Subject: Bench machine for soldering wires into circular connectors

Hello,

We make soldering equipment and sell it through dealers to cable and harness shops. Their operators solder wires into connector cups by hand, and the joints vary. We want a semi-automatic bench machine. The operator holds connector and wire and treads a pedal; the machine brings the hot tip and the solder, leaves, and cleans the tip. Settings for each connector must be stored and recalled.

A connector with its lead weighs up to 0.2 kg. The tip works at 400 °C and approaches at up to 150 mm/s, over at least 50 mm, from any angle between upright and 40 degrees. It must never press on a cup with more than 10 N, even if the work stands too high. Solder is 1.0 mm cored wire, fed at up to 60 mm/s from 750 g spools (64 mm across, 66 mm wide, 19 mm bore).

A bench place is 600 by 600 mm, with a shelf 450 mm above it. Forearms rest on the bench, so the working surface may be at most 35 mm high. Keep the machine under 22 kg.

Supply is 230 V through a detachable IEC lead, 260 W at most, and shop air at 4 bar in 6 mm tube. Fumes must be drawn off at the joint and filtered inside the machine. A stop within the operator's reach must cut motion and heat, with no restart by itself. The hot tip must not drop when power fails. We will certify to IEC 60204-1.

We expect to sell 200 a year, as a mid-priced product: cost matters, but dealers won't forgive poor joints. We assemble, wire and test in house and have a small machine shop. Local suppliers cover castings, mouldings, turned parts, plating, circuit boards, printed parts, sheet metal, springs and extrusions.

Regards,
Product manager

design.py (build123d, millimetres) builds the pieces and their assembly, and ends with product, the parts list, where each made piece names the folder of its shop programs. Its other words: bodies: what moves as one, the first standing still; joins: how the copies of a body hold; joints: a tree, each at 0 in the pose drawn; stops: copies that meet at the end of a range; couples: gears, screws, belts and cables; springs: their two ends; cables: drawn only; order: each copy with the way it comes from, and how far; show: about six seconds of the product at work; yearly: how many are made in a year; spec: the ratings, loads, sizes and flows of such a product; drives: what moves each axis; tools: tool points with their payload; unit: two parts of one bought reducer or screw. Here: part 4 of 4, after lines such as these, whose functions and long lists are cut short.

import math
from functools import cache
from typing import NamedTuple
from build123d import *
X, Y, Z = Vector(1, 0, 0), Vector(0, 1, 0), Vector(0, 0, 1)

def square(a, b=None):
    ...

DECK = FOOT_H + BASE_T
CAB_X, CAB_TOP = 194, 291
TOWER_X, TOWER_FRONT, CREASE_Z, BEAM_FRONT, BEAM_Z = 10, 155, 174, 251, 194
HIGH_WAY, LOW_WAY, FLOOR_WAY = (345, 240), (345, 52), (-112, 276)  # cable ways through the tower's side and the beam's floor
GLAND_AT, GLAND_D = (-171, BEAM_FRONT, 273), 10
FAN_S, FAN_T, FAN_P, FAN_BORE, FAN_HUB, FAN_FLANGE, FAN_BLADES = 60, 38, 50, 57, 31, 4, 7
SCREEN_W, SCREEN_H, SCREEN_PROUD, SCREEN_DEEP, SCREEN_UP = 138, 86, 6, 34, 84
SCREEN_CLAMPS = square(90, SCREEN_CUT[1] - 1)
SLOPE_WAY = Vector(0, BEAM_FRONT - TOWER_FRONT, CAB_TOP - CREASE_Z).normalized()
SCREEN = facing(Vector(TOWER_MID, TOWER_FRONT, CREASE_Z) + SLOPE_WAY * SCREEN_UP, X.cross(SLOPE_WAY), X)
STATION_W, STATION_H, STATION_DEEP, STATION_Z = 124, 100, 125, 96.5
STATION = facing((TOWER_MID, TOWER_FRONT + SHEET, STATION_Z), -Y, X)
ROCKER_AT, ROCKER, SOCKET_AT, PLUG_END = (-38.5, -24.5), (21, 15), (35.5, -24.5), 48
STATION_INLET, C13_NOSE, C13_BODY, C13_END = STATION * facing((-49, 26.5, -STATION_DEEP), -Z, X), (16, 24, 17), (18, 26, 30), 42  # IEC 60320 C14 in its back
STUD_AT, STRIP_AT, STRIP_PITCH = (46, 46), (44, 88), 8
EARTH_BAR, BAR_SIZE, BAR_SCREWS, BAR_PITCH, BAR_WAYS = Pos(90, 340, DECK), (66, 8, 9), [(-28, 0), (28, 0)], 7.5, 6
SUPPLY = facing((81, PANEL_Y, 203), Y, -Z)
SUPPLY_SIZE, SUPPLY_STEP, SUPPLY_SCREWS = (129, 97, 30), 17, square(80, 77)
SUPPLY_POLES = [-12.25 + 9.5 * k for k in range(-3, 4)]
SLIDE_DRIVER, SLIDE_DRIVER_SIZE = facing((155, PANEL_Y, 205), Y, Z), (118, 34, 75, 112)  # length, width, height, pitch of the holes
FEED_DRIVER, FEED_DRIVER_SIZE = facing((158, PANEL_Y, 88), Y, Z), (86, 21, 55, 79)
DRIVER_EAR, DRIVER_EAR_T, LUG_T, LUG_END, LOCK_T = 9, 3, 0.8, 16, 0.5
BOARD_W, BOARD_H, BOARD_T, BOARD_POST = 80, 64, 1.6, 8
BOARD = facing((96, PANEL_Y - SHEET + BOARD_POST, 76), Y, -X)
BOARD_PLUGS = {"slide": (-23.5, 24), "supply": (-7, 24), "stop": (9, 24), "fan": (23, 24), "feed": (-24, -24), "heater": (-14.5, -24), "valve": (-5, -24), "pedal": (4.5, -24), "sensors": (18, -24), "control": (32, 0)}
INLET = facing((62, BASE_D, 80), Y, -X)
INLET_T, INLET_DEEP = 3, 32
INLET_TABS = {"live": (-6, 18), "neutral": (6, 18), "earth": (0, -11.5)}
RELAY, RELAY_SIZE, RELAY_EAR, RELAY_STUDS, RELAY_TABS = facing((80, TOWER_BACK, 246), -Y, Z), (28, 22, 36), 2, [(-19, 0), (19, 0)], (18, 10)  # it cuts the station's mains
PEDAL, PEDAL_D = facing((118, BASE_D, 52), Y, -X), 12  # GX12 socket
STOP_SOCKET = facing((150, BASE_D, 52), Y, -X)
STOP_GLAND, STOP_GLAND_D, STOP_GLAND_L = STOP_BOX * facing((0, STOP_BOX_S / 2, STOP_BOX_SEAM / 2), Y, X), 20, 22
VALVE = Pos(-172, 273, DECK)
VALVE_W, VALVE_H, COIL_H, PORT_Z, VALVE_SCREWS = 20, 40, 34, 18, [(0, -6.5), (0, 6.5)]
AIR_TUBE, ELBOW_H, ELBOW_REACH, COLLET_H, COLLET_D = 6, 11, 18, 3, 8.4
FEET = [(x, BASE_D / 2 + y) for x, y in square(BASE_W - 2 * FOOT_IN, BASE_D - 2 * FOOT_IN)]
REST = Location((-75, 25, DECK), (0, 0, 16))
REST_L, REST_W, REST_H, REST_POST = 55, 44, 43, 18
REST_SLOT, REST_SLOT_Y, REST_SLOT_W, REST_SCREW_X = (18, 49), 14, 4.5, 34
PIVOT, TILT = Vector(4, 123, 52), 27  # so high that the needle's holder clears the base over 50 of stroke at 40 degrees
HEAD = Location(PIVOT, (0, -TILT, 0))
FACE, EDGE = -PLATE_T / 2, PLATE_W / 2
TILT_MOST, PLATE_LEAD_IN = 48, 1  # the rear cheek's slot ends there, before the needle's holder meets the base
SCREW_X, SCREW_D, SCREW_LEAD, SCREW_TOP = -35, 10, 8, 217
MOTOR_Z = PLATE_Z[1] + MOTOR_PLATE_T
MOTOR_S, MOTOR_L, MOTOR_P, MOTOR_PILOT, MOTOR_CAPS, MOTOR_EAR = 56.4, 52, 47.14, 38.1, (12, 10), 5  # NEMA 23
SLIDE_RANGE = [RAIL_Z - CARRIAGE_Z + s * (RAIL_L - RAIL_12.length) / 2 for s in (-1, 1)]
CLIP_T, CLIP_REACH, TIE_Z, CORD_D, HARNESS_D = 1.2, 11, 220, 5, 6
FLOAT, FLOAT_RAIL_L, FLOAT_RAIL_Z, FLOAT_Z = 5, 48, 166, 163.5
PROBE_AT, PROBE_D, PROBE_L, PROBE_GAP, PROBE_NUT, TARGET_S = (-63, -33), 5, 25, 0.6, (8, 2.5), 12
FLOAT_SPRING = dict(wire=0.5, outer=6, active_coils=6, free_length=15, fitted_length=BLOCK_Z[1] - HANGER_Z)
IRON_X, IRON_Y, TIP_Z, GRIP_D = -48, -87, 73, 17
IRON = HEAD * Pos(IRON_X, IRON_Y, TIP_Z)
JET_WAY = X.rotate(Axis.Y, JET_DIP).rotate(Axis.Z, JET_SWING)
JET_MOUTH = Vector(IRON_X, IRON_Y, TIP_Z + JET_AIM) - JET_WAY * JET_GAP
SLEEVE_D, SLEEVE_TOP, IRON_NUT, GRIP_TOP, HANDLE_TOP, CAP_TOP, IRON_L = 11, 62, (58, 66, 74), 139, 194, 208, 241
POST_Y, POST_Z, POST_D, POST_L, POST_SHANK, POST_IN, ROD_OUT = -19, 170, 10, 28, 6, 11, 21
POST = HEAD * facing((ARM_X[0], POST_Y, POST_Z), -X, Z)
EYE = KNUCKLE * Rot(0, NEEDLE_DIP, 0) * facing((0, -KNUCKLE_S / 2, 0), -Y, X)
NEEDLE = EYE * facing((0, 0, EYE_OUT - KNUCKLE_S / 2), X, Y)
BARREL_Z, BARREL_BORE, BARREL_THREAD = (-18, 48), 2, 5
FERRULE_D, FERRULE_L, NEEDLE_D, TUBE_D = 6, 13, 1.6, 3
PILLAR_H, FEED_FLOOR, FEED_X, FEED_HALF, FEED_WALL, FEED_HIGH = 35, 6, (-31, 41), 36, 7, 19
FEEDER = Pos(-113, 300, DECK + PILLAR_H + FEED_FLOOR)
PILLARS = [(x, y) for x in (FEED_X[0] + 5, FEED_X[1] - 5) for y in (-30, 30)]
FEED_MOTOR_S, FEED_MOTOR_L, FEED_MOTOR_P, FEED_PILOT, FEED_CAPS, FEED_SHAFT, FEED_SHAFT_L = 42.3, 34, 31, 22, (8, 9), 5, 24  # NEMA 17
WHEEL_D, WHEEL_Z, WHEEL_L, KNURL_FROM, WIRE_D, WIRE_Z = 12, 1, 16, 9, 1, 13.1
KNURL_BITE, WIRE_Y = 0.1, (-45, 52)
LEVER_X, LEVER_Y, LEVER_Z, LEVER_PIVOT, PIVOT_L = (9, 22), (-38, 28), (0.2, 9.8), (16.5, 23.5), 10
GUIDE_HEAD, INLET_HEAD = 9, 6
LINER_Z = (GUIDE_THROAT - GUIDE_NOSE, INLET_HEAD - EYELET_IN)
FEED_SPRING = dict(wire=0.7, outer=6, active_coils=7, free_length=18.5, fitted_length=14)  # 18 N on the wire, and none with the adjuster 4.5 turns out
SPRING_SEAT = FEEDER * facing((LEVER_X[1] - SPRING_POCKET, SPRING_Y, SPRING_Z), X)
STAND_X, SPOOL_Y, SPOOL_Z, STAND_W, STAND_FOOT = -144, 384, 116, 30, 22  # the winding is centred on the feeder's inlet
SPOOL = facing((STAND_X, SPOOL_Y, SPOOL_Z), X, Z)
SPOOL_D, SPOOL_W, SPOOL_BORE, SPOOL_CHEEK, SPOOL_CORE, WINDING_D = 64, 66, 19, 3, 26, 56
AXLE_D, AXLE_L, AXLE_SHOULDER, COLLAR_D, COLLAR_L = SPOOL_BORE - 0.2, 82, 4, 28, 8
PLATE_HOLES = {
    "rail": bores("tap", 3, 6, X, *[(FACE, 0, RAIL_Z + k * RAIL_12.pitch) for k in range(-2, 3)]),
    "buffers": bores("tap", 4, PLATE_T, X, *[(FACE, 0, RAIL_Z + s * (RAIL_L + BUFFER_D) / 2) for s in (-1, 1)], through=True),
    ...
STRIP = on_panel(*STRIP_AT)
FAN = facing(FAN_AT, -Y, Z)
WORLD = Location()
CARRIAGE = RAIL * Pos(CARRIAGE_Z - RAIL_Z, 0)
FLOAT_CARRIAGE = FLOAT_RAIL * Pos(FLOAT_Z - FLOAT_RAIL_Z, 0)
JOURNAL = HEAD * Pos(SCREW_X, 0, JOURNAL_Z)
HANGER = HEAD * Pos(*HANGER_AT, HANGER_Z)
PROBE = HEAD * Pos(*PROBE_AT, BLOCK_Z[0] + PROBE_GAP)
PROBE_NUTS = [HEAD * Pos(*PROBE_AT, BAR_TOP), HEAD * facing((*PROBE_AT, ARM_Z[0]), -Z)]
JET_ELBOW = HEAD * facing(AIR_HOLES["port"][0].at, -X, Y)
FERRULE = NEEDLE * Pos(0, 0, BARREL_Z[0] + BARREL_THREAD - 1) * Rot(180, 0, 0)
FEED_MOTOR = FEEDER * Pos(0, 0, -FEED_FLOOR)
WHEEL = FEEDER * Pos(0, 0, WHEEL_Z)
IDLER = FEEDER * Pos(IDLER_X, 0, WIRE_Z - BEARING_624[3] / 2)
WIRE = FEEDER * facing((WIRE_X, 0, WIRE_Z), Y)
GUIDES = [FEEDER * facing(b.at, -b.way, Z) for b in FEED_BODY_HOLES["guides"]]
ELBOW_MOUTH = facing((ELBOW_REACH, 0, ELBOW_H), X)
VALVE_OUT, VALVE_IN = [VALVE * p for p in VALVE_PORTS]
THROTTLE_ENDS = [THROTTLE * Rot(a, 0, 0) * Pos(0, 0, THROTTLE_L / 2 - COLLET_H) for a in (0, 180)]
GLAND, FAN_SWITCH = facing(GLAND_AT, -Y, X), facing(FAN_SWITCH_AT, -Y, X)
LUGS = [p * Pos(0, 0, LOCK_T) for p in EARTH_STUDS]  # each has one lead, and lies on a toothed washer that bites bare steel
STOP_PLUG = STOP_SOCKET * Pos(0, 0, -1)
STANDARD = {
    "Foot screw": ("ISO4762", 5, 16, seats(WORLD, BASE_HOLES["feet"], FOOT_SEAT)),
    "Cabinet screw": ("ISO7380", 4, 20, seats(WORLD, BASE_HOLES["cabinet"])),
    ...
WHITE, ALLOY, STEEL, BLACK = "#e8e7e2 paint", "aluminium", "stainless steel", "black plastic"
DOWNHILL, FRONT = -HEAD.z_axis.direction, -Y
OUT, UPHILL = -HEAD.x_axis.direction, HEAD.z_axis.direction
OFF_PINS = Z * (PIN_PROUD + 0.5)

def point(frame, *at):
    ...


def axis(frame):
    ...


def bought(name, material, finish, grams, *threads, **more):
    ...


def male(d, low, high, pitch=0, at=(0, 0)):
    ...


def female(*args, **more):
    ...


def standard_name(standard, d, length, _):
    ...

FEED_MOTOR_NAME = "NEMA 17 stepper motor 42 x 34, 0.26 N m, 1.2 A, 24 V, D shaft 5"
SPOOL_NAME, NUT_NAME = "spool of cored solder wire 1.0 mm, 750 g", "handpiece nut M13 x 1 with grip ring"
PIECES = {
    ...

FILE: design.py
    "Pillar": bought("male-female hexagon standoff M4 x 35 + 6, 7 across flats", "brass", "brass", 12, male(4, 0, -6), female(4, PILLAR_H, PILLAR_H - 9)),
    "Feed motor caps": bought(FEED_MOTOR_NAME, "aluminium", ALLOY, 50, *[female(3, 0, -4.5, at=p) for p in square(FEED_MOTOR_P)]),
    "Feed motor stator": bought(FEED_MOTOR_NAME, "steel", "black paint", 165),
    "Feed motor shaft": bought(FEED_MOTOR_NAME, "steel", STEEL, 5),
    "Idler bearing inner": {"bought": "BEARING 624"},
    "Idler bearing outer": {"bought": "BEARING 624"},
    "Tube fitting": bought("straight push-in fitting M5, 3 mm tube, bored through", "brass", "chrome", 2.5, male(5, 0, -4)),
    "Inlet liner": bought("PTFE tube 3 x 1.5, cut to length", "PTFE", "white plastic", 0.3),
    "Inlet eyelet": bought("flanged ceramic wire eyelet 6 x 2", "ceramic", "white plastic", 0.9),
    "Spool": bought(SPOOL_NAME, "PS", "#1f7a4d plastic", 28),
    "Solder winding": bought(SPOOL_NAME, "tin", "tin", 750),
    "Solder wire": bought("cored solder wire 1.0 mm", "tin", "tin", 0.5, flexible=True),
    **{name: {"bought": standard_name(*entry), "finish": STEEL} for name, entry in STANDARD.items()},
}
COUNTS = {"Foot": len(FEET), "Pillar": len(PILLARS), "Screen clamp": len(SCREEN_CLAMPS), "Screw bearing inner": 2, "Screw bearing outer": 2, "Buffer": 2, "Buffer screw": 2, "Contact sensor nut": len(PROBE_NUTS), "Throttle collet": 2, "Pivot screw": 2,
          **{name: len(entry[-1]) for name, entry in STANDARD.items()}}


def each(*names):
    """Every copy of these pieces; a name with a number is that one copy."""
    return [copy for name in names for copy in ([f"{name}-{k + 1}" for k in range(COUNTS.get(name, 1))] if name in PIECES else [name])]


def some(name, *numbers):
    return [f"{name}-{k}" for k in numbers]


def joined(how, host, *names):
    return [[copy, *each(host), how] for copy in each(*names)]


def put(way, travel, *names, **more):
    return {"put": each(*names), "from": way, "travel": travel, **more}


def first(*names):
    return {"put": each(*names)}


def fit(name, *numbers, **more):
    """Steps that put these standard parts in along their own axes."""
    standard, _, length, places = STANDARD[name]
    steps = {}
    for k in numbers or range(1, len(places) + 1):
        way = axis(places[k - 1]) * (-1 if standard in ("STUD", "STANDOFF") else 1)
        steps.setdefault(tuple(round(v, 5) + 0 for v in way), []).append(f"{name}-{k}")
    return [put(way, length + 8, *copies, **more) for way, copies in steps.items()]


def group(name, way, travel, *steps, **more):
    return [{"group": name, "steps": list(steps)}, {"put": ["@" + name], **({"from": way, "travel": travel} if travel else {}), **more}]


SLIDE_MOTOR_PARTS = ("Slide motor caps", "Slide motor stator", "Slide motor shaft")
STOP_PARTS = ("Stop box", "Stop box lid", "Stop box gland", "Stop button body", "Stop button head", "Stop contacts")
HANDPIECE_PARTS = ("Iron grip", "Iron handle", "Iron end cap", "Iron cord guard", "Iron heater")
BODIES = {
    "frame": each("Base"),
    "rest": each("Rest"),
    "head": each("Slide plate", "Foot block", "Motor plate", *SLIDE_MOTOR_PARTS[:2], "Screw bearing outer", "Slide rail", "Buffer", "Buffer screw", "Home sensor", "Cord clip", "Harness clip", "Cable tie", "Pivot screw",
                 "Tilt washer", "Tilt screw", "Rail screw", "Dowel", "Datum pin", "Foot block screw", "Motor plate screw", "Motor screw", "Sensor screw", "Clip screw", "Keeper washer", "Keeper screw"),
    "screw": each("Slide motor shaft", "Coupling", "Lead screw", "Screw bearing inner", "Coupling screw", "Journal washer", "Journal screw"),
    "carriage": each("Slide carriage", "Nut block", "Lead nut", "Home flag", "Float bridge", "Contact plate", "Float rail", "Carriage screw", "Nut screw", "Flag screw", "Float rail screw", "Bridge screw", "Target screw"),
    "arm": each("Float carriage", "Iron arm", "Hanger screw", "Float spring", "Iron saddle", "Clamp cap", "Air block", "Air jet", "Jet elbow", "Jet collet", *HANDPIECE_PARTS, "Soldering tip", "Tip sleeve", "Sleeve nut",
                "Sleeve nut grip", "Needle post", "Contact sensor", "Contact sensor nut", "Arm screw", "Saddle screw", "Cap screw", "Post screw", "Rod screw"),
    "rod": each("Drop rod", "Knuckle", "Knuckle screw"),
    "eye": each("Needle eye", "Eye washer", "Eye screw", "Barrel screw"),
    "needle": each("Needle barrel", "Needle nut", "Tube ferrule", "Solder needle"),
    "wheel": each("Feed motor shaft", "Feed wheel", "Wheel screw"),
    "lever": each("Idler lever", "Idler bearing inner", "Idler washer", "Idler screw", "Nip screw", "Nip nut"),
    "idler": each("Idler bearing outer"),
    "wire": each("Solder wire"),
    "spool": each("Spool", "Solder winding"),
    "fan": each("Fan rotor"),
}

JOINS = [
    *joined("weld", "Tower front", "Tower left side", "Tower right side"),
    *joined("weld", "Beam", "Bay wall", "Hose spigot"),
    *joined("press", "Base", "Base dowel"),
    *joined("press", "Tower left side", *some("Tower nut", 1, 2, 5, 6, 7, 11, 12, 13)),
    *joined("press", "Tower right side", "Earth stud-2", *some("Tower nut", 3, 4, 8, 9, 10)),
    *joined("press", "Bay wall", *some("Bay nut", 1, 2)),
    *joined("press", "Beam", *some("Bay nut", 3, 4, 5, 6)),
    *joined("press", "Electrical plate", "Earth stud-1", "Driver nut", "Board standoff"),
    *joined("press", "Rear cover", "Earth stud-3", "Relay stud"),
    *joined("press", "Filter box", "Fan insert", "Filter"),
    *joined("press", "Station case", "Station plug"),
    *joined("snap", "Tower left side", *some("Grommet", 1, 2)),
    *joined("snap", "Beam", "Grommet-3"),
    *joined("clamp", "Fume hose", "Hose clip"),
    *joined("press", "Hose spigot", "Fume hose"),
    *joined("clamp", "Touchscreen case", "Screen clamp"),
    *joined("press", "Slide plate", "Dowel", "Datum pin"),
    *joined("tie", "Slide plate", "Cable tie"),
    *joined("clamp", "Iron grip", "Iron saddle", "Clamp cap"),
    *joined("glue", "Station case", "Station display"),
    *joined("press", "Station case", "Station switch"),
    *joined("press", "Air inlet", "Inlet collet"),
    *joined("glue", "Air block", "Air jet"),  # retaining compound, which also seals
    *joined("glue", "Needle nut", "Solder needle"),
    *joined("glue", "Inlet guide", "Inlet eyelet"),
]

TILT_RANGE, SWING_RANGE, DIP_RANGE, REACH_RANGE, LEVER_OPEN = [TILT - TILT_MOST, TILT], [-275, 64.5], [-60.5, 108], [-39.5, 1.9], 4.7
REST_RANGE = [REST_SCREW_X - REST_SLOT[1], REST_SCREW_X - REST_SLOT[0]]
SHOT = [-10, 50]  # solder drawn back and fed in one cycle
# Set once and listed as fixed: the iron's height in its clamp, the post's turn in the arm, the pressure adjuster, the nip screw, the contact sensor's depth and the throttle's knob
JOINTS = [
    {"name": "tilt", "type": "hinge", "on": "frame", "moves": "head", "at": PIVOT, "axis": Y, "range": TILT_RANGE, "after": {"rest": REST_RANGE[1]}, "holds_by": each("Tilt washer-1", "Front cheek")},  # the rest is set under the tip's path first
    {"name": "slide", "type": "slide", "on": "head", "moves": "carriage", "at": CARRIAGE.position, "axis": UPHILL, "range": SLIDE_RANGE},  # the work ends the descent at about 28; for more than about 44, or 28 at 40 degrees, the loose hose is bent aside
    {"name": "screw", "type": "hinge", "on": "head", "moves": "screw", "at": JOURNAL.position, "axis": UPHILL},
    {"name": "float", "type": "slide", "on": "carriage", "moves": "arm", "at": FLOAT_CARRIAGE.position, "axis": UPHILL, "range": [0, FLOAT]},
    {"name": "needle swing", "type": "hinge", "on": "arm", "moves": "rod", "at": point(POST, 0, 0, ROD_OUT), "axis": UPHILL, "range": SWING_RANGE, "holds_by": each("Rod screw", "Drop rod")},  # the same screw also sets the rod's height
    {"name": "needle dip", "type": "hinge", "on": "rod", "moves": "eye", "at": EYE.position, "axis": axis(EYE), "range": DIP_RANGE, "after": {"needle swing": -30}, "holds_by": each("Needle eye", "Knuckle")},
    {"name": "needle reach", "type": "slide", "on": "eye", "moves": "needle", "at": NEEDLE.position, "axis": axis(NEEDLE), "range": REACH_RANGE, "holds_by": each("Barrel screw", "Needle barrel")},
    {"name": "feed", "type": "hinge", "on": "frame", "moves": "wheel", "at": WHEEL.position, "axis": -Z},
    {"name": "wire", "type": "slide", "on": "frame", "moves": "wire", "at": WIRE.position, "axis": FRONT, "range": SHOT, "comes_out": True},
    {"name": "lever", "type": "hinge", "on": "frame", "moves": "lever", "at": point(FEEDER, *LEVER_PIVOT, LEVER_Z[1] / 2), "axis": Z, "range": [0, LEVER_OPEN]},
    {"name": "idler", "type": "hinge", "on": "lever", "moves": "idler", "at": IDLER.position, "axis": Z},
    {"name": "spool", "type": "hinge", "on": "frame", "moves": "spool", "at": point(SPOOL, 0, 0, AXLE_L / 2), "axis": X},
    {"name": "fan", "type": "hinge", "on": "frame", "moves": "fan", "at": point(FAN, 0, 0, FAN_T / 2), "axis": FRONT},
    {"name": "rest", "type": "slide", "on": "frame", "moves": "rest", "at": point(REST, REST_SCREW_X, REST_SLOT_Y, 0), "axis": REST.x_axis.direction, "range": REST_RANGE, "holds_by": each("Rest screw", "Rest")},  # the rest also swivels about its one screw
]
STOPS = [
    ("tilt", TILT_RANGE[0], "Tilt screw-2", "Rear cheek"),
    ("tilt", TILT_RANGE[1], "Tilt screw-1", "Front cheek"),
    ("slide", SLIDE_RANGE[0], "Slide carriage", "Buffer-1"),
    ("slide", SLIDE_RANGE[1], "Slide carriage", "Buffer-2"),
    ("float", 0, "Hanger screw", "Float bridge"),
    ("float", FLOAT, "Iron arm", "Float bridge"),
    ("needle reach", REACH_RANGE[0], "Needle nut", "Needle eye"),
    ("needle reach", REACH_RANGE[1], "Solder needle", "Soldering tip"),
    ("lever", 0, "Idler bearing outer", "Solder wire"),
    ("lever", LEVER_OPEN, "Idler lever", "Pressure adjuster"),
    *[("rest", end, "Rest", "Rest screw") for end in REST_RANGE],
]

ORDER = [
    first("Base"), *fit("Base dowel"),
    *group("valve", Z, 20, first("Valve body", "Valve coil"), put(X, 10, "Valve elbow", "Elbow collet"), put(Y, 10, "Air inlet", "Inlet collet")),
    *fit("Valve screw"), put(-Z, 15, "Foot"), *fit("Foot screw"),
    put(Z, 20, "Station shelf"),
    *group("electrics", Z, 30,
           first("Electrical plate"), *fit("Earth stud", 1), *fit("Driver nut"), *fit("Board standoff"),
           put(Y, 10, "Power supply"), *fit("Supply screw"),
           put(Y, 10, "Slide driver", "Slide driver terminals"), put(Y, 10, "Feed driver", "Feed driver terminals"), *fit("Driver screw"),
           put(Y, 10, "Distribution board"), *fit("Board screw"),
           put(Y, 10, "Terminal strip"), *fit("Strip screw"), *fit("Strip nut"), put(Y, 15, "Lock washer-1"), put(Y, 15, "Earth lug-1"), *fit("Earth nut", 1)),
    *fit("Chassis screw"), put(Z, 10, "Earth bar"), *fit("Earth screw"),
    put(FRONT, STATION_DEEP, "Station case", "Station display", "Station keys", "Station switch", "Station socket"), put(Y, 60, "Station plug"),
    *group("tower", None, 0,
           first("Tower left side"), *fit("Tower nut", 1, 2, 5, 6, 7, 11, 12, 13),
           put(FRONT + Z, 30, "Tower front"), *group("right side", X, 30, first("Tower right side"), *fit("Tower nut", 3, 4, 8, 9, 10), *fit("Earth stud", 2)),
           *[{"put": [copy], "path": [-X * 25, Y * 80]} for copy in ("Lock washer-2", "Earth lug-2", "Earth nut-2")], put(-X, 10, *some("Grommet", 1, 2)), *fit("Side screw"),
           put(axis(SCREEN), 50, "Touchscreen case", "Touchscreen face", "Touchscreen glass"),
           put(-SLOPE_WAY, 5, *some("Screen clamp", 1, 3)), put(SLOPE_WAY, 5, *some("Screen clamp", 2, 4)),
           path=[OFF_PINS, FRONT * 25, Z * CAB_TOP]),
    *fit("Station screw"),
    put(Z, 15, "Pillar"),
    *group("feeder", Z, 45,
           first("Feeder body"), put(-Z, 30, "Feed motor caps", "Feed motor stator", "Feed motor shaft"), *fit("Feed motor screw"),
           put(Z, 25, "Feed wheel"), *fit("Wheel screw"),
           *group("pressure lever", Z, 25, first("Idler lever"), *fit("Idler washer"), put(Z, 10, "Idler bearing inner", "Idler bearing outer"), *fit("Idler screw"), *fit("Nip screw"), *fit("Nip nut")),
           put(Z, 20, "Lever pivot"), put(X, 25, "Feed spring"), put(X, 30, "Pressure adjuster"), put(FRONT, 40, "Wire guide"), put(FRONT, 10, "Tube fitting"),
           *group("inlet", Y, 40, first("Inlet guide"), put(Y, 35, "Inlet liner"), put(Y, 10, "Inlet eyelet"))),
    *fit("Pillar screw"),
    put(Z, 20, "Spool stand"), *fit("Stand screw"), put(Z, 40, "Spool axle"), *fit("Axle screw"),
    {"put": each("Spool", "Solder winding"), "path": [X * AXLE_L, Y * 80]}, {"put": each("Spool collar"), "path": [X * 20, Y * 60]}, *fit("Collar screw"), put(Y, 100, "Solder wire"),
    *group("bay", None, 0,
           first("Beam"), *fit("Bay nut", 3, 4, 5, 6), put(-Z, 10, "Hose spigot"),
           *group("wall", -X, 25, first("Bay wall"), *fit("Bay nut", 1, 2)),
           *group("duct", None, 0, first("Filter box"), *fit("Fan insert"), path=[OFF_PINS, X * 230]),
           put(X, 230, "Fan frame", "Fan rotor"), *fit("Fan screw"), put(-Z, 10, "Grommet-3"),
           put(FRONT, 25, "Fan switch"), put(FRONT, 10, "Harness gland"), *[{"put": each(nut), "path": [Y * 30, Z * 40]} for nut in ("Fan switch nut", "Gland nut")],
           *group("hose", -Z, 20, first("Fume hose"), put(Z, 10, "Hose clip")),
           path=[OFF_PINS, -X * 220]),
    *fit("Beam screw"), *fit("Cabinet screw"),
    put(Z, 20, "Front cheek"), put(Z, 20, "Rear cheek"), *fit("Bracket screw"),
    *group("head", UPHILL, 70,
           first("Slide plate"), *fit("Dowel"), *fit("Datum pin"), put(OUT, 15, "Slide rail", "Slide carriage"),
           *fit("Rail screw", 1, 2, 3), *fit("Rail screw", 4, 5, aside={"Slide carriage-1": DOWNHILL * 35}), put(OUT, 10, "Buffer"), put(OUT, 20, "Buffer screw"),
           *group("foot", OUT, 10, first("Foot block"), *[put(UPHILL, 15, f"Screw bearing inner-{k}", f"Screw bearing outer-{k}") for k in (1, 2)],
                  *fit("Keeper washer"), *fit("Keeper screw")),
           *fit("Foot block screw"),
           *group("block", OUT, 10, first("Nut block"), put(DOWNHILL, 10, "Contact plate"), *fit("Target screw")),
           put(UPHILL, 200, "Lead screw", "Lead nut"), *fit("Journal washer"), *fit("Journal screw"), *fit("Nut screw"), *fit("Carriage screw"),  # the block finds its place on the screw before it is tightened
           put(FRONT, 10, "Home sensor"), *fit("Sensor screw"), put(OUT, 20, "Home flag"), *fit("Flag screw"),
           put(OUT, 12, "Float rail", "Float carriage"),
           *fit("Float rail screw", 1, aside={"Float carriage-1": UPHILL * 16}), *fit("Float rail screw", 2, aside={"Float carriage-1": DOWNHILL * 11}),
           *group("arm", OUT, 10, first("Iron arm"), put(OUT, 15, "Needle post"), *fit("Post screw"),
                  put(UPHILL, 25, "Contact sensor"), put(UPHILL, 10, "Contact sensor nut-1"), put(DOWNHILL, 10, "Contact sensor nut-2")),
           *fit("Arm screw"), put(UPHILL, 15, "Float spring"), put(UPHILL, 15, "Float bridge"), *fit("Bridge screw"), put(UPHILL, 25, "Hanger screw"),
           put(UPHILL, 20, "Coupling"), put(UPHILL, 10, "Motor plate"), *fit("Motor plate screw"), put(UPHILL, 25, *SLIDE_MOTOR_PARTS), *fit("Motor screw"), *fit("Coupling screw"),
           *group("jet", DOWNHILL, 10, first("Air block"), put(DOWNHILL, 10, "Air jet"), put(OUT, 10, "Jet elbow", "Jet collet")), put(UPHILL, 10, "Iron saddle"), *fit("Saddle screw"),
           *group("iron", FRONT, 25, first(*HANDPIECE_PARTS), put(DOWNHILL, 20, "Soldering tip"), put(DOWNHILL, 70, "Tip sleeve"), put(DOWNHILL, 80, "Sleeve nut", "Sleeve nut grip")),
           put(FRONT, 12, "Clamp cap"), *fit("Cap screw"),
           *group("needle holder", DOWNHILL, 60,
                  first("Knuckle"), put(UPHILL, 15, "Drop rod"), *fit("Knuckle screw"), put(axis(EYE), 15, "Needle eye"), *fit("Eye washer"), *fit("Eye screw"),
                  put(axis(NEEDLE), 30, "Needle barrel"), *fit("Barrel screw"), put(-axis(NEEDLE), 10, "Tube ferrule"), put(axis(NEEDLE), 10, "Needle nut"), put(axis(NEEDLE), 15, "Solder needle")),
           *fit("Rod screw"), put(-OUT, 10, "Cord clip", "Harness clip"), *fit("Clip screw"), {"put": each("Cable tie"), "in_place": "tied"}),
    put(FRONT, 15, "Pivot screw-1"), put(Y, 15, "Pivot screw-2"), *fit("Tilt washer"), *fit("Tilt screw"),
    put(Z, 3, "Rest"), *fit("Rest screw"),
    put(FRONT, 15, "Iron plug", "Plug boot"), put(-X, 30, "Throttle", "Throttle knob", "Throttle collet"),
    put(Z, 100, "Filter"), put(Z, 10, "Lid"), *fit("Lid screw"),
    *group("rear", Y, 60,
           first("Rear cover"), *fit("Earth stud", 3), *fit("Relay stud"), put(FRONT, 15, "Lock washer-3"), put(FRONT, 15, "Earth lug-3"), *fit("Earth nut", 3),
           put(FRONT, 15, "Heater relay"), *fit("Relay nut"), put(Y, 40, "Mains inlet"), *fit("Inlet screw"), *fit("Inlet nut"),
           put(FRONT, 15, "Pedal socket", "Stop socket"), put(Y, 15, "Pedal socket nut", "Stop socket nut")),
    *fit("Cover screw"),
    put(Y, 15, "Stop plug", "Stop plug boot"), put(Z, 20, *STOP_PARTS),
]


def laid(*corners, body="frame", frame=WORLD, most=30):
    """Stations of a lead that runs straight from corner to corner, each corner rounded as far as its legs allow."""
    points = [point(frame, *p) for p in corners]
    legs = [b - a for a, b in zip(points, points[1:])]
    room = [leg.length / (1 if k in (0, len(legs) - 1) else 2) for k, leg in enumerate(legs)]
    stations = [[body, points[0], legs[0].normalized()]]
    for k, corner in enumerate(points[1:-1]):
        cut = min(room[k], room[k + 1], most)
        stations += [[body, corner + leg.normalized() * (side * cut), leg.normalized()] for side, leg in ((-1, legs[k]), (1, legs[k + 1]))]
    stations.append([body, points[-1], legs[-1].normalized()])
    return stations[:1] + [b for a, b in zip(stations, stations[1:]) if (b[1] - a[1]).length > 0.01]


def hung(body, frame, *stations):
    """Stations of a lead that hangs free: each a point and the way that the lead runs there."""
    return [[body, point(frame, *p), (point(frame, *way) - frame.position).normalized()] for p, way in stations]


def cable(d, finish, *runs):
    return {"d": d, "finish": finish, "through": [station for run in runs for station in run]}


def plug(name, side=0):
    """Out of a socket of the board, far enough to turn."""
    x, y = BOARD_PLUGS[name]
    return [point(BOARD, x + side, y, z) for z in (BOARD_T, 34)]


def pole(k, side, out=12):
    """Out of the terminal strip: pole 0 is live, 1 neutral, 2 the live behind the heater relay; side -1 is below."""
    return [point(STRIP, (1 - k) * STRIP_PITCH, side * (8.25 + reach), 3.5) for reach in (0, out)]


def supply_pole(k):
    """Out of the supply's terminals: live, neutral, earth, two minus, two plus."""
    return [point(SUPPLY, SUPPLY_SIZE[0] / 2 - 2 + reach, SUPPLY_POLES[-1 - k], 13) for reach in (0, 11)]


def inlet_tab(name, out=16):
    return [point(INLET, *INLET_TABS[name], -INLET_DEEP - reach) for reach in (0, out)]


def relay_tab(end, side):
    """End -1 is the contact, 1 the coil."""
    return [point(RELAY, end * RELAY_TABS[0] / 2, side * RELAY_TABS[1] / 2, RELAY_SIZE[2] + 7 + reach) for reach in (0, 18)]


def bar_way(k, side=1):
    """Into the earth bar; side -1 is its front."""
    return [point(EARTH_BAR, (k - (BAR_WAYS - 1) / 2) * BAR_PITCH, side * reach, BAR_SIZE[2] / 2) for reach in (20, 0)]


def driver_pole(place, size, along, side):
    return [point(place, along, side * (6 + reach), size[2] + 5) for reach in (0, 21)]


def screen_pole(x):
    return [point(SCREEN, x, -20, -SCREEN_DEEP - 6 - reach) for reach in (0, 24)]


def to_station(x, y):
    """Into the back of the station's plug."""
    return [point(STATION_INLET, x, y, C13_END + reach) for reach in (18, 0)]


def through_tower(way, y, z):
    return [(TOWER_X + x, way[0] + y, way[1] + z) for x in (26, -36)]


def lug(k):
    return [point(LUGS[k], LUG_END + reach, 0, 2.4) for reach in (0, 10)]


LIVE, NEUTRAL, EARTHED, RED, GREY, RUBBER = "#6b3f22 plastic", "#2458c5 plastic", "#6aa82e plastic", "red plastic", "grey plastic", "black rubber"
CORE, THIN = 2.4, 1.6  # 1 and 0.34 mm2
CORD_AT, HARNESS_AT = [(-FACE + CLIP_T + d / 2, b.at.Y + s * CLIP_REACH, b.at.Z) for d, b, s in zip((CORD_D, HARNESS_D), PLATE_HOLES["clips"], (-1, 1))]
HARNESS_END = (*HARNESS_AT[:2], HARNESS_AT[2] - 10)

# Supply rails, and leads to the rear cover with 100 of slack
#   230 V, 3.15 A fuse and switch in the inlet -> terminal strip -> 24 V supply (0.6 A); strip -> heater relay -> strip -> the station's plug (0.7 A).
#   Earth: one lead to a way of the bar, which is screwed to bare spots of the base, from each of inlet, plate, station, supply, rear cover and tower.
#   36 V, 4.2 A from the station -> the iron's cord, by a GX12 plug of 3 A a contact: two contacts for each heater lead, two for the thermocouple, one for the tip's earth.
#   24 V, 4.5 A from the supply -> board. Always on: 1.25 A fuse -> touchscreen controller (0.25 A) and the fan through its switch (0.5 A); 0.16 A fuse -> home and contact sensors (0.03 A) and the two stop loops (0.04 A).
#   24 V drive rail, through the board's two relays in series: 2.5 A fuse -> slide driver (2.8 A a phase, 1.8 A from the rail); 1.25 A fuse -> feed driver (1.2 A a phase, 0.6 A), air valve (0.13 A), heater relay (0.04 A).
#   Each stop contact feeds one relay's coil, and the relays hold themselves: after a stop, drives, air and heater stay off until the screen's reset key is pressed.
#   The controller sends step and direction to both drivers and sinks valve and reset; it reads sensors, pedal and the relays' holding contact, which all switch to 0 V, through the board's control lead. The steppers have no brakes or encoders.
# The last four are the two air tubes and the solder's way: spool to feeder, and the PTFE tube 3 x 1.5 to the needle; they are listed as cables
CABLES = [
    cable(CORE, LIVE, laid(*inlet_tab("live"), (68, 356, 162), (27, 384, 162), (26, 366, 66), (34, 332, 64), *pole(0, -1, 16)[::-1])),
    cable(CORE, NEUTRAL, laid(*inlet_tab("neutral"), (58, 360, 150), (33, 382, 150), (33, 366, 70), (42, 332, 67), *pole(1, -1)[::-1])),
    cable(CORE, EARTHED, laid(*lug(0), (20, 320, 40), *bar_way(0, -1))),
    cable(CORE, EARTHED, laid(*inlet_tab("earth"), (40, 358, 78), (42, 366, 135), (22, 388, 135), (20, 380, 42), (78, 380, 36), *bar_way(1))),
    cable(CORE, EARTHED, laid(*to_station(2, -2)[::-1], (86, 360, 112), *bar_way(2))),
    cable(CORE, EARTHED, laid(*supply_pole(2), (84, 322, 119), (94, 360, 116), *bar_way(3))),
    cable(CORE, EARTHED, laid(*lug(2), (100, 378, 94), (106, 374, 146), (108, 360, 146), *bar_way(4))),
    cable(CORE, EARTHED, laid(*lug(1), (186, 366, 160), (186, 368, 36), (126, 368, 33), *bar_way(5))),
    *[cable(CORE, colour, laid(*pole(k, 1, 8), (36 + 3 * k, 330, 104), (62 + 9 * k, 328, 110), *supply_pole(k)[::-1])) for k, colour in enumerate((LIVE, NEUTRAL))],
    cable(CORE, LIVE, laid(*pole(0, 1), (34, 334, 116), (58, 332, 190), (48, 332, 278), (66, 334, 278), *relay_tab(-1, 1)[::-1])),
    cable(CORE, LIVE, laid(*relay_tab(-1, -1), (72, 338, 284), (42, 338, 284), (44, 338, 150), (52, 338, 64), *pole(2, -1)[::-1])),
    *[cable(CORE, colour, laid(*pole(k, 1, 8), (36 + 8 * k, 342, 104), *to_station(4 * k - 6, 2 * k - 4))) for k, colour in ((1, NEUTRAL), (2, LIVE))],
    *[cable(CORE, colour, laid(*supply_pole(k), (supply_pole(k)[0].X, 334, 129), *plug("supply", side)[::-1])) for k, side, colour in ((4, 2, RUBBER), (5, -2, RED))],
    *[cable(THIN, colour, laid(*plug("heater", 1.25 * s), (112 - s, 344, 200), (120 - 3 * s, 334, 282), (96 - 4 * s, 334, 282), *relay_tab(1, s)[::-1])) for s, colour in ((-1, RED), (1, RUBBER))],
    cable(3.5, GREY, laid(*plug("stop"), (124, 368, 128), (164, 386, 124), (158, 374, 76), point(STOP_SOCKET, 0, 0, -30), point(STOP_SOCKET, 0, 0, -9))),
    cable(CORD_D, RUBBER, laid(point(STOP_PLUG, 0, 0, PLUG_END), (150, 472, 52), (95, 436, 2.5), (20, 436, 2.5), (20, 630, 2.5), (54, 630, 2.5), (54, 472, 2.5), (88, 472, 2.5), (88, 610, 2.5),
                               point(STOP_GLAND, 0, 0, 66), point(STOP_GLAND, 0, 0, -15))),
    cable(4.5, GREY, laid(*plug("slide"), (120, 366, 135), *driver_pole(SLIDE_DRIVER, SLIDE_DRIVER_SIZE, -35, -1)[::-1])),
    cable(3.5, GREY, laid(*plug("feed"), *driver_pole(FEED_DRIVER, FEED_DRIVER_SIZE, -25, -1)[::-1])),
    cable(3.5, GREY, laid(*plug("pedal"), (102, 372, 112), (134, 384, 112), (132, 364, 76), point(PEDAL, 0, 0, -34), point(PEDAL, 0, 0, -9))),
    cable(6, GREY, laid(*plug("control"), (50, 348, 120), (21, 326, 168), (21, 250, 164), (62, 250, 170), *screen_pole(-25)[::-1])),
    cable(4, GREY, laid(*screen_pole(10), (183, 250, 190), (183, 330, 215), *driver_pole(SLIDE_DRIVER, SLIDE_DRIVER_SIZE, 24, 1)[::-1], most=15)),
    cable(4, GREY, laid(*screen_pole(30), (184, 244, 168), (184, 325, 150), *driver_pole(FEED_DRIVER, FEED_DRIVER_SIZE, 17, 1)[::-1])),
    cable(THIN, RED, laid(*plug("fan", -1.25), (44, 344, 170), *through_tower(HIGH_WAY, 3.5, 1), (-100, 302, 276), (-146, 298, 276), point(FAN_SWITCH, 0, 2, -20))),
    cable(THIN, RED, laid(point(FAN_SWITCH, 0, -2, -20), (-146, 290, 272), (-108, 294, 272), (-108, 380, 231), point(FAN, 1, 0.2 - FAN_S / 2, FAN_T / 2))),
    cable(THIN, RUBBER, laid(*plug("fan", 1.25), (42, 346, 170), *through_tower(HIGH_WAY, 3.5, -1), (-90, 380, 229), point(FAN, -1, 0.2 - FAN_S / 2, FAN_T / 2))),
    cable(4, GREY, laid(*plug("sensors"), (40, 350, 150), *through_tower(HIGH_WAY, -1, 3), (-100, 304, 270), (GLAND_AT[0], 302, GLAND_AT[2]), point(GLAND, 0, 0, -7))),
    *[cable(THIN, colour, laid(*plug("valve", 1.25 * s), *through_tower(LOW_WAY, -2.5, s), (-60, 343, 36 + s), (s - 160, 343, 36 + s), (s - 160, 343, 82), (s - 172, 322, 82), point(VALVE, s, VALVE_W / 2 + 18, VALVE_H + 15)))
      for s, colour in ((-1, RED), (1, RUBBER))],
    cable(4, RUBBER, laid(*driver_pole(FEED_DRIVER, FEED_DRIVER_SIZE, -11, -1), (80, 349, 53), *through_tower(LOW_WAY, 2.5, 1), (-55, 300, 33), point(FEED_MOTOR, FEED_MOTOR_S / 2, 0, 5 - FEED_MOTOR_L))),
    cable(5, RUBBER, laid(*driver_pole(SLIDE_DRIVER, SLIDE_DRIVER_SIZE, -16, -1), (50, 366, 195), *through_tower(HIGH_WAY, -1.5, -2.5), (*FLOOR_WAY, 238), (*FLOOR_WAY, BEAM_Z - 14)),
          hung("frame", WORLD, ((-121, 252, 152), (-0.1, -1, 0))), hung("head", HEAD, ((SCREW_X, MOTOR_S / 2 + 30, 262), (0, -0.2, 1)), ((SCREW_X, MOTOR_S / 2, MOTOR_Z + MOTOR_L - 5), -Y))),
    cable(HARNESS_D, "#c4c6c8 plastic", laid(point(GLAND, 0, 0, -7), point(GLAND, 0, 0, 11)), hung("frame", WORLD, ((-152, 206, 278), (0.65, -0.75, 0.12))),
          hung("head", WORLD, ((-84, 132, 286), (0.85, -0.38, -0.4)), ((-45, 129, 244), (0, 0.1, -1)), ((-55, 133, 213), (-0.45, 0, -0.89))), laid((*HARNESS_AT[:2], HARNESS_AT[2] + 8), HARNESS_END, body="head", frame=HEAD)),

    cable(3, "#d8d8d4 plastic", hung("head", HEAD, (HARNESS_END, -Z), ((17, -4, 119), (0.3, -1, 0)), ((33, -50, 165), (0.3, -0.6, 0.75)), ((21, -85, 234), (-0.85, 0.2, 0.45))),
          hung("arm", HEAD, ((-54, -42, 216), (-0.6, 0.55, -0.6))), hung("arm", PROBE, ((0, 0, PROBE_L + 10), -Z), ((0, 0, PROBE_L), -Z))),
    cable(3, "#d8d8d4 plastic", hung("head", HEAD, (HARNESS_END, -Z), ((22, 4, 120), (0.9, -0.45, 0)), ((30, -18, 160), (0, -0.3, 1)), ((7, -23, 183), -X))),
    cable(CORD_D, RUBBER, hung("frame", STATION, ((*SOCKET_AT, PLUG_END), Z)),
          hung("frame", WORLD, ((119, 92, 51), (-0.72, 0.3, -0.62)), ((92, 130, 36), (-0.75, 0.65, 0)), ((45, 136, 55), (-1, -0.1, 0.25))),
          hung("head", HEAD, ((10, 2, 48), (0, -0.2, 1)), ((*CORD_AT[:2], CORD_AT[2] - 7), Z), ((*CORD_AT[:2], CORD_AT[2] + 7), Z), ((18, -11, 175), Z), ((CORD_D / 2 - FACE, 4 - EDGE, TIE_Z), (0, -0.2, 1)), ((9, -37, 251), (-0.05, -0.62, 0.78))),
          hung("arm", HEAD, ((-32, -81, 334), (-0.9, -0.4, 0)), ((IRON_X, IRON_Y, TIP_Z + IRON_L), -Z))),
    cable(AIR_TUBE, RUBBER, hung("frame", VALVE_OUT * ELBOW_MOUTH, ((0, 0, -10), Z), ((0, 0, COLLET_H), Z)), hung("frame", WORLD, ((-178, 214, 31), (-0.93, -0.36, -0.05))),
          hung("frame", THROTTLE_ENDS[1], ((0, 0, COLLET_H), -Z), ((0, 0, -10), -Z))),
    cable(AIR_TUBE, RUBBER, hung("frame", THROTTLE_ENDS[0], ((0, 0, -10), Z), ((0, 0, COLLET_H), Z)), hung("frame", WORLD, ((-208, 182, 137), (0.66, -0.27, 0.7))),
          hung("arm", HEAD, ((-88, 4, 154), (0.45, -0.8, -0.4))), hung("arm", JET_ELBOW * ELBOW_MOUTH, ((0, 0, COLLET_H), -Z), ((0, 0, -10), -Z))),
    cable(WIRE_D, "tin", laid(point(GUIDES[1], 0, 0, INLET_HEAD), point(WIRE, 0, 0, WIRE_Y[1] + 4), (WIRE.position.X, SPOOL_Y + 6, SPOOL_Z - WINDING_D / 2), most=5)),
    cable(TUBE_D, "white plastic", laid(point(GUIDES[0], 0, 0, LINER_Z[0]), point(WIRE, 0, 0, WIRE_Y[0] - SHOT[1] - 5)),
          hung("frame", WORLD, ((-117, 104, 76), (-0.35, -0.87, -0.35)), ((-165, 70, 42), (-0.85, 0.3, -0.42)), ((-214, 130, 29), (-0.35, 0.92, 0.15)), ((-214, 167, 70), (0.4, 0.25, 0.88))),
          hung("needle", FERRULE, ((0, 0, FERRULE_L + 14), -Z), ((0, 0, BARREL_THREAD + 1), -Z))),
]


DESCENT = (DECK + REST_H - IRON.position.Z + 0.4) / UPHILL.Z  # the tip's edge comes down on the rest's post
STEEP, TURN_PER_MM = 15, 360 / (math.pi * WHEEL_D)
product = {
    "name": "Semi-automatic connector soldering machine",
    "yearly": 200,
    "pieces": PIECES,
    "bodies": BODIES,
    "joins": JOINS,
    "joints": JOINTS,
    "stops": [{"joint": joint, "at": at, "between": each(*pair)} for joint, at, *pair in STOPS],
    "couples": [
        {"follows": "screw", "drive": "slide", "ratio": -360 / SCREW_LEAD, "between": each("Lead screw", "Lead nut"), "unit": True},
        {"follows": "wire", "drive": "feed", "between": each("Solder wire", "Feed wheel"), "friction": True},
        {"follows": "idler", "drive": "wire", "between": each("Idler bearing outer", "Solder wire"), "friction": True},
    ],
    "springs": [
        {"copy": "Float spring-1", "from": ["arm", HANGER.position], "to": ["carriage", point(HANGER, 0, 0, FLOAT_SPRING["fitted_length"])]},
        {"copy": "Feed spring-1", "from": ["lever", SPRING_SEAT.position], "to": ["frame", point(SPRING_SEAT, 0, 0, FEED_SPRING["fitted_length"])]},
    ],
    "drives": [
        {"joint": "slide", "by": each("Slide motor stator", "Slide motor shaft"), "rated": 150, "peak": 300, "speed": 150},
        {"joint": "feed", "by": each("Feed motor stator", "Feed motor shaft"), "rated": 0.13, "peak": 0.26, "speed": 60 * TURN_PER_MM},
        {"joint": "fan", "by": each("Fan frame", "Fan rotor"), "rated": 0.006, "peak": 0.01, "speed": 60000},
    ],
    "tools": [{"on": "Soldering tip-1", "at": IRON.position, "payload_kg": 0.2}],
    "cables": CABLES,
    "order": ORDER,
    "show": [
        {"move": {"rest": REST_RANGE[1], "feed": 6 * TURN_PER_MM, "fan": 360}, "seconds": 0.8},
        {"move": {"slide": DESCENT, "fan": 1080}, "seconds": 1.2},
        {"move": {"slide": DESCENT - 2, "float": 2, "fan": 1440}, "seconds": 0.5},
        {"move": {"feed": 32 * TURN_PER_MM, "fan": 2160}, "seconds": 1.3},
        {"move": {"feed": 27 * TURN_PER_MM, "fan": 2520}, "seconds": 0.4},
        {"move": {"slide": DESCENT, "float": 0, "fan": 2700}, "seconds": 0.2},
        {"move": {"slide": 0, "fan": 3240}, "seconds": 0.7},
        {"move": {"rest": 0, "tilt": STEEP, "fan": 3960}, "seconds": 0.9},
        {"move": {"slide": -45, "fan": 4680}, "seconds": 0.9},
        {"move": {"slide": 0, "fan": 5400}, "seconds": 0.7},
    ],
    "spec": {
        "size": [420, 570, 320],  # over the throttle at the left and the stop box at the rear
        "grams": 16500,
        "volts": 230, "watts": 260, "hot": {"Soldering tip-1": 400, "Iron grip-1": 60},
        "flows": [{"of": "air", "bar": 4, "in": point(JET_ELBOW * ELBOW_MOUTH, 0, 0, -2), "out": point(HEAD, *(JET_MOUTH - JET_WAY)), "bore": 1.5}],
        "work": [{"drive": "feed", "by": "motor", "out": "wire", "travel": math.pi * WHEEL_D, "newtons": 10, "rated": 130}],
    },
}
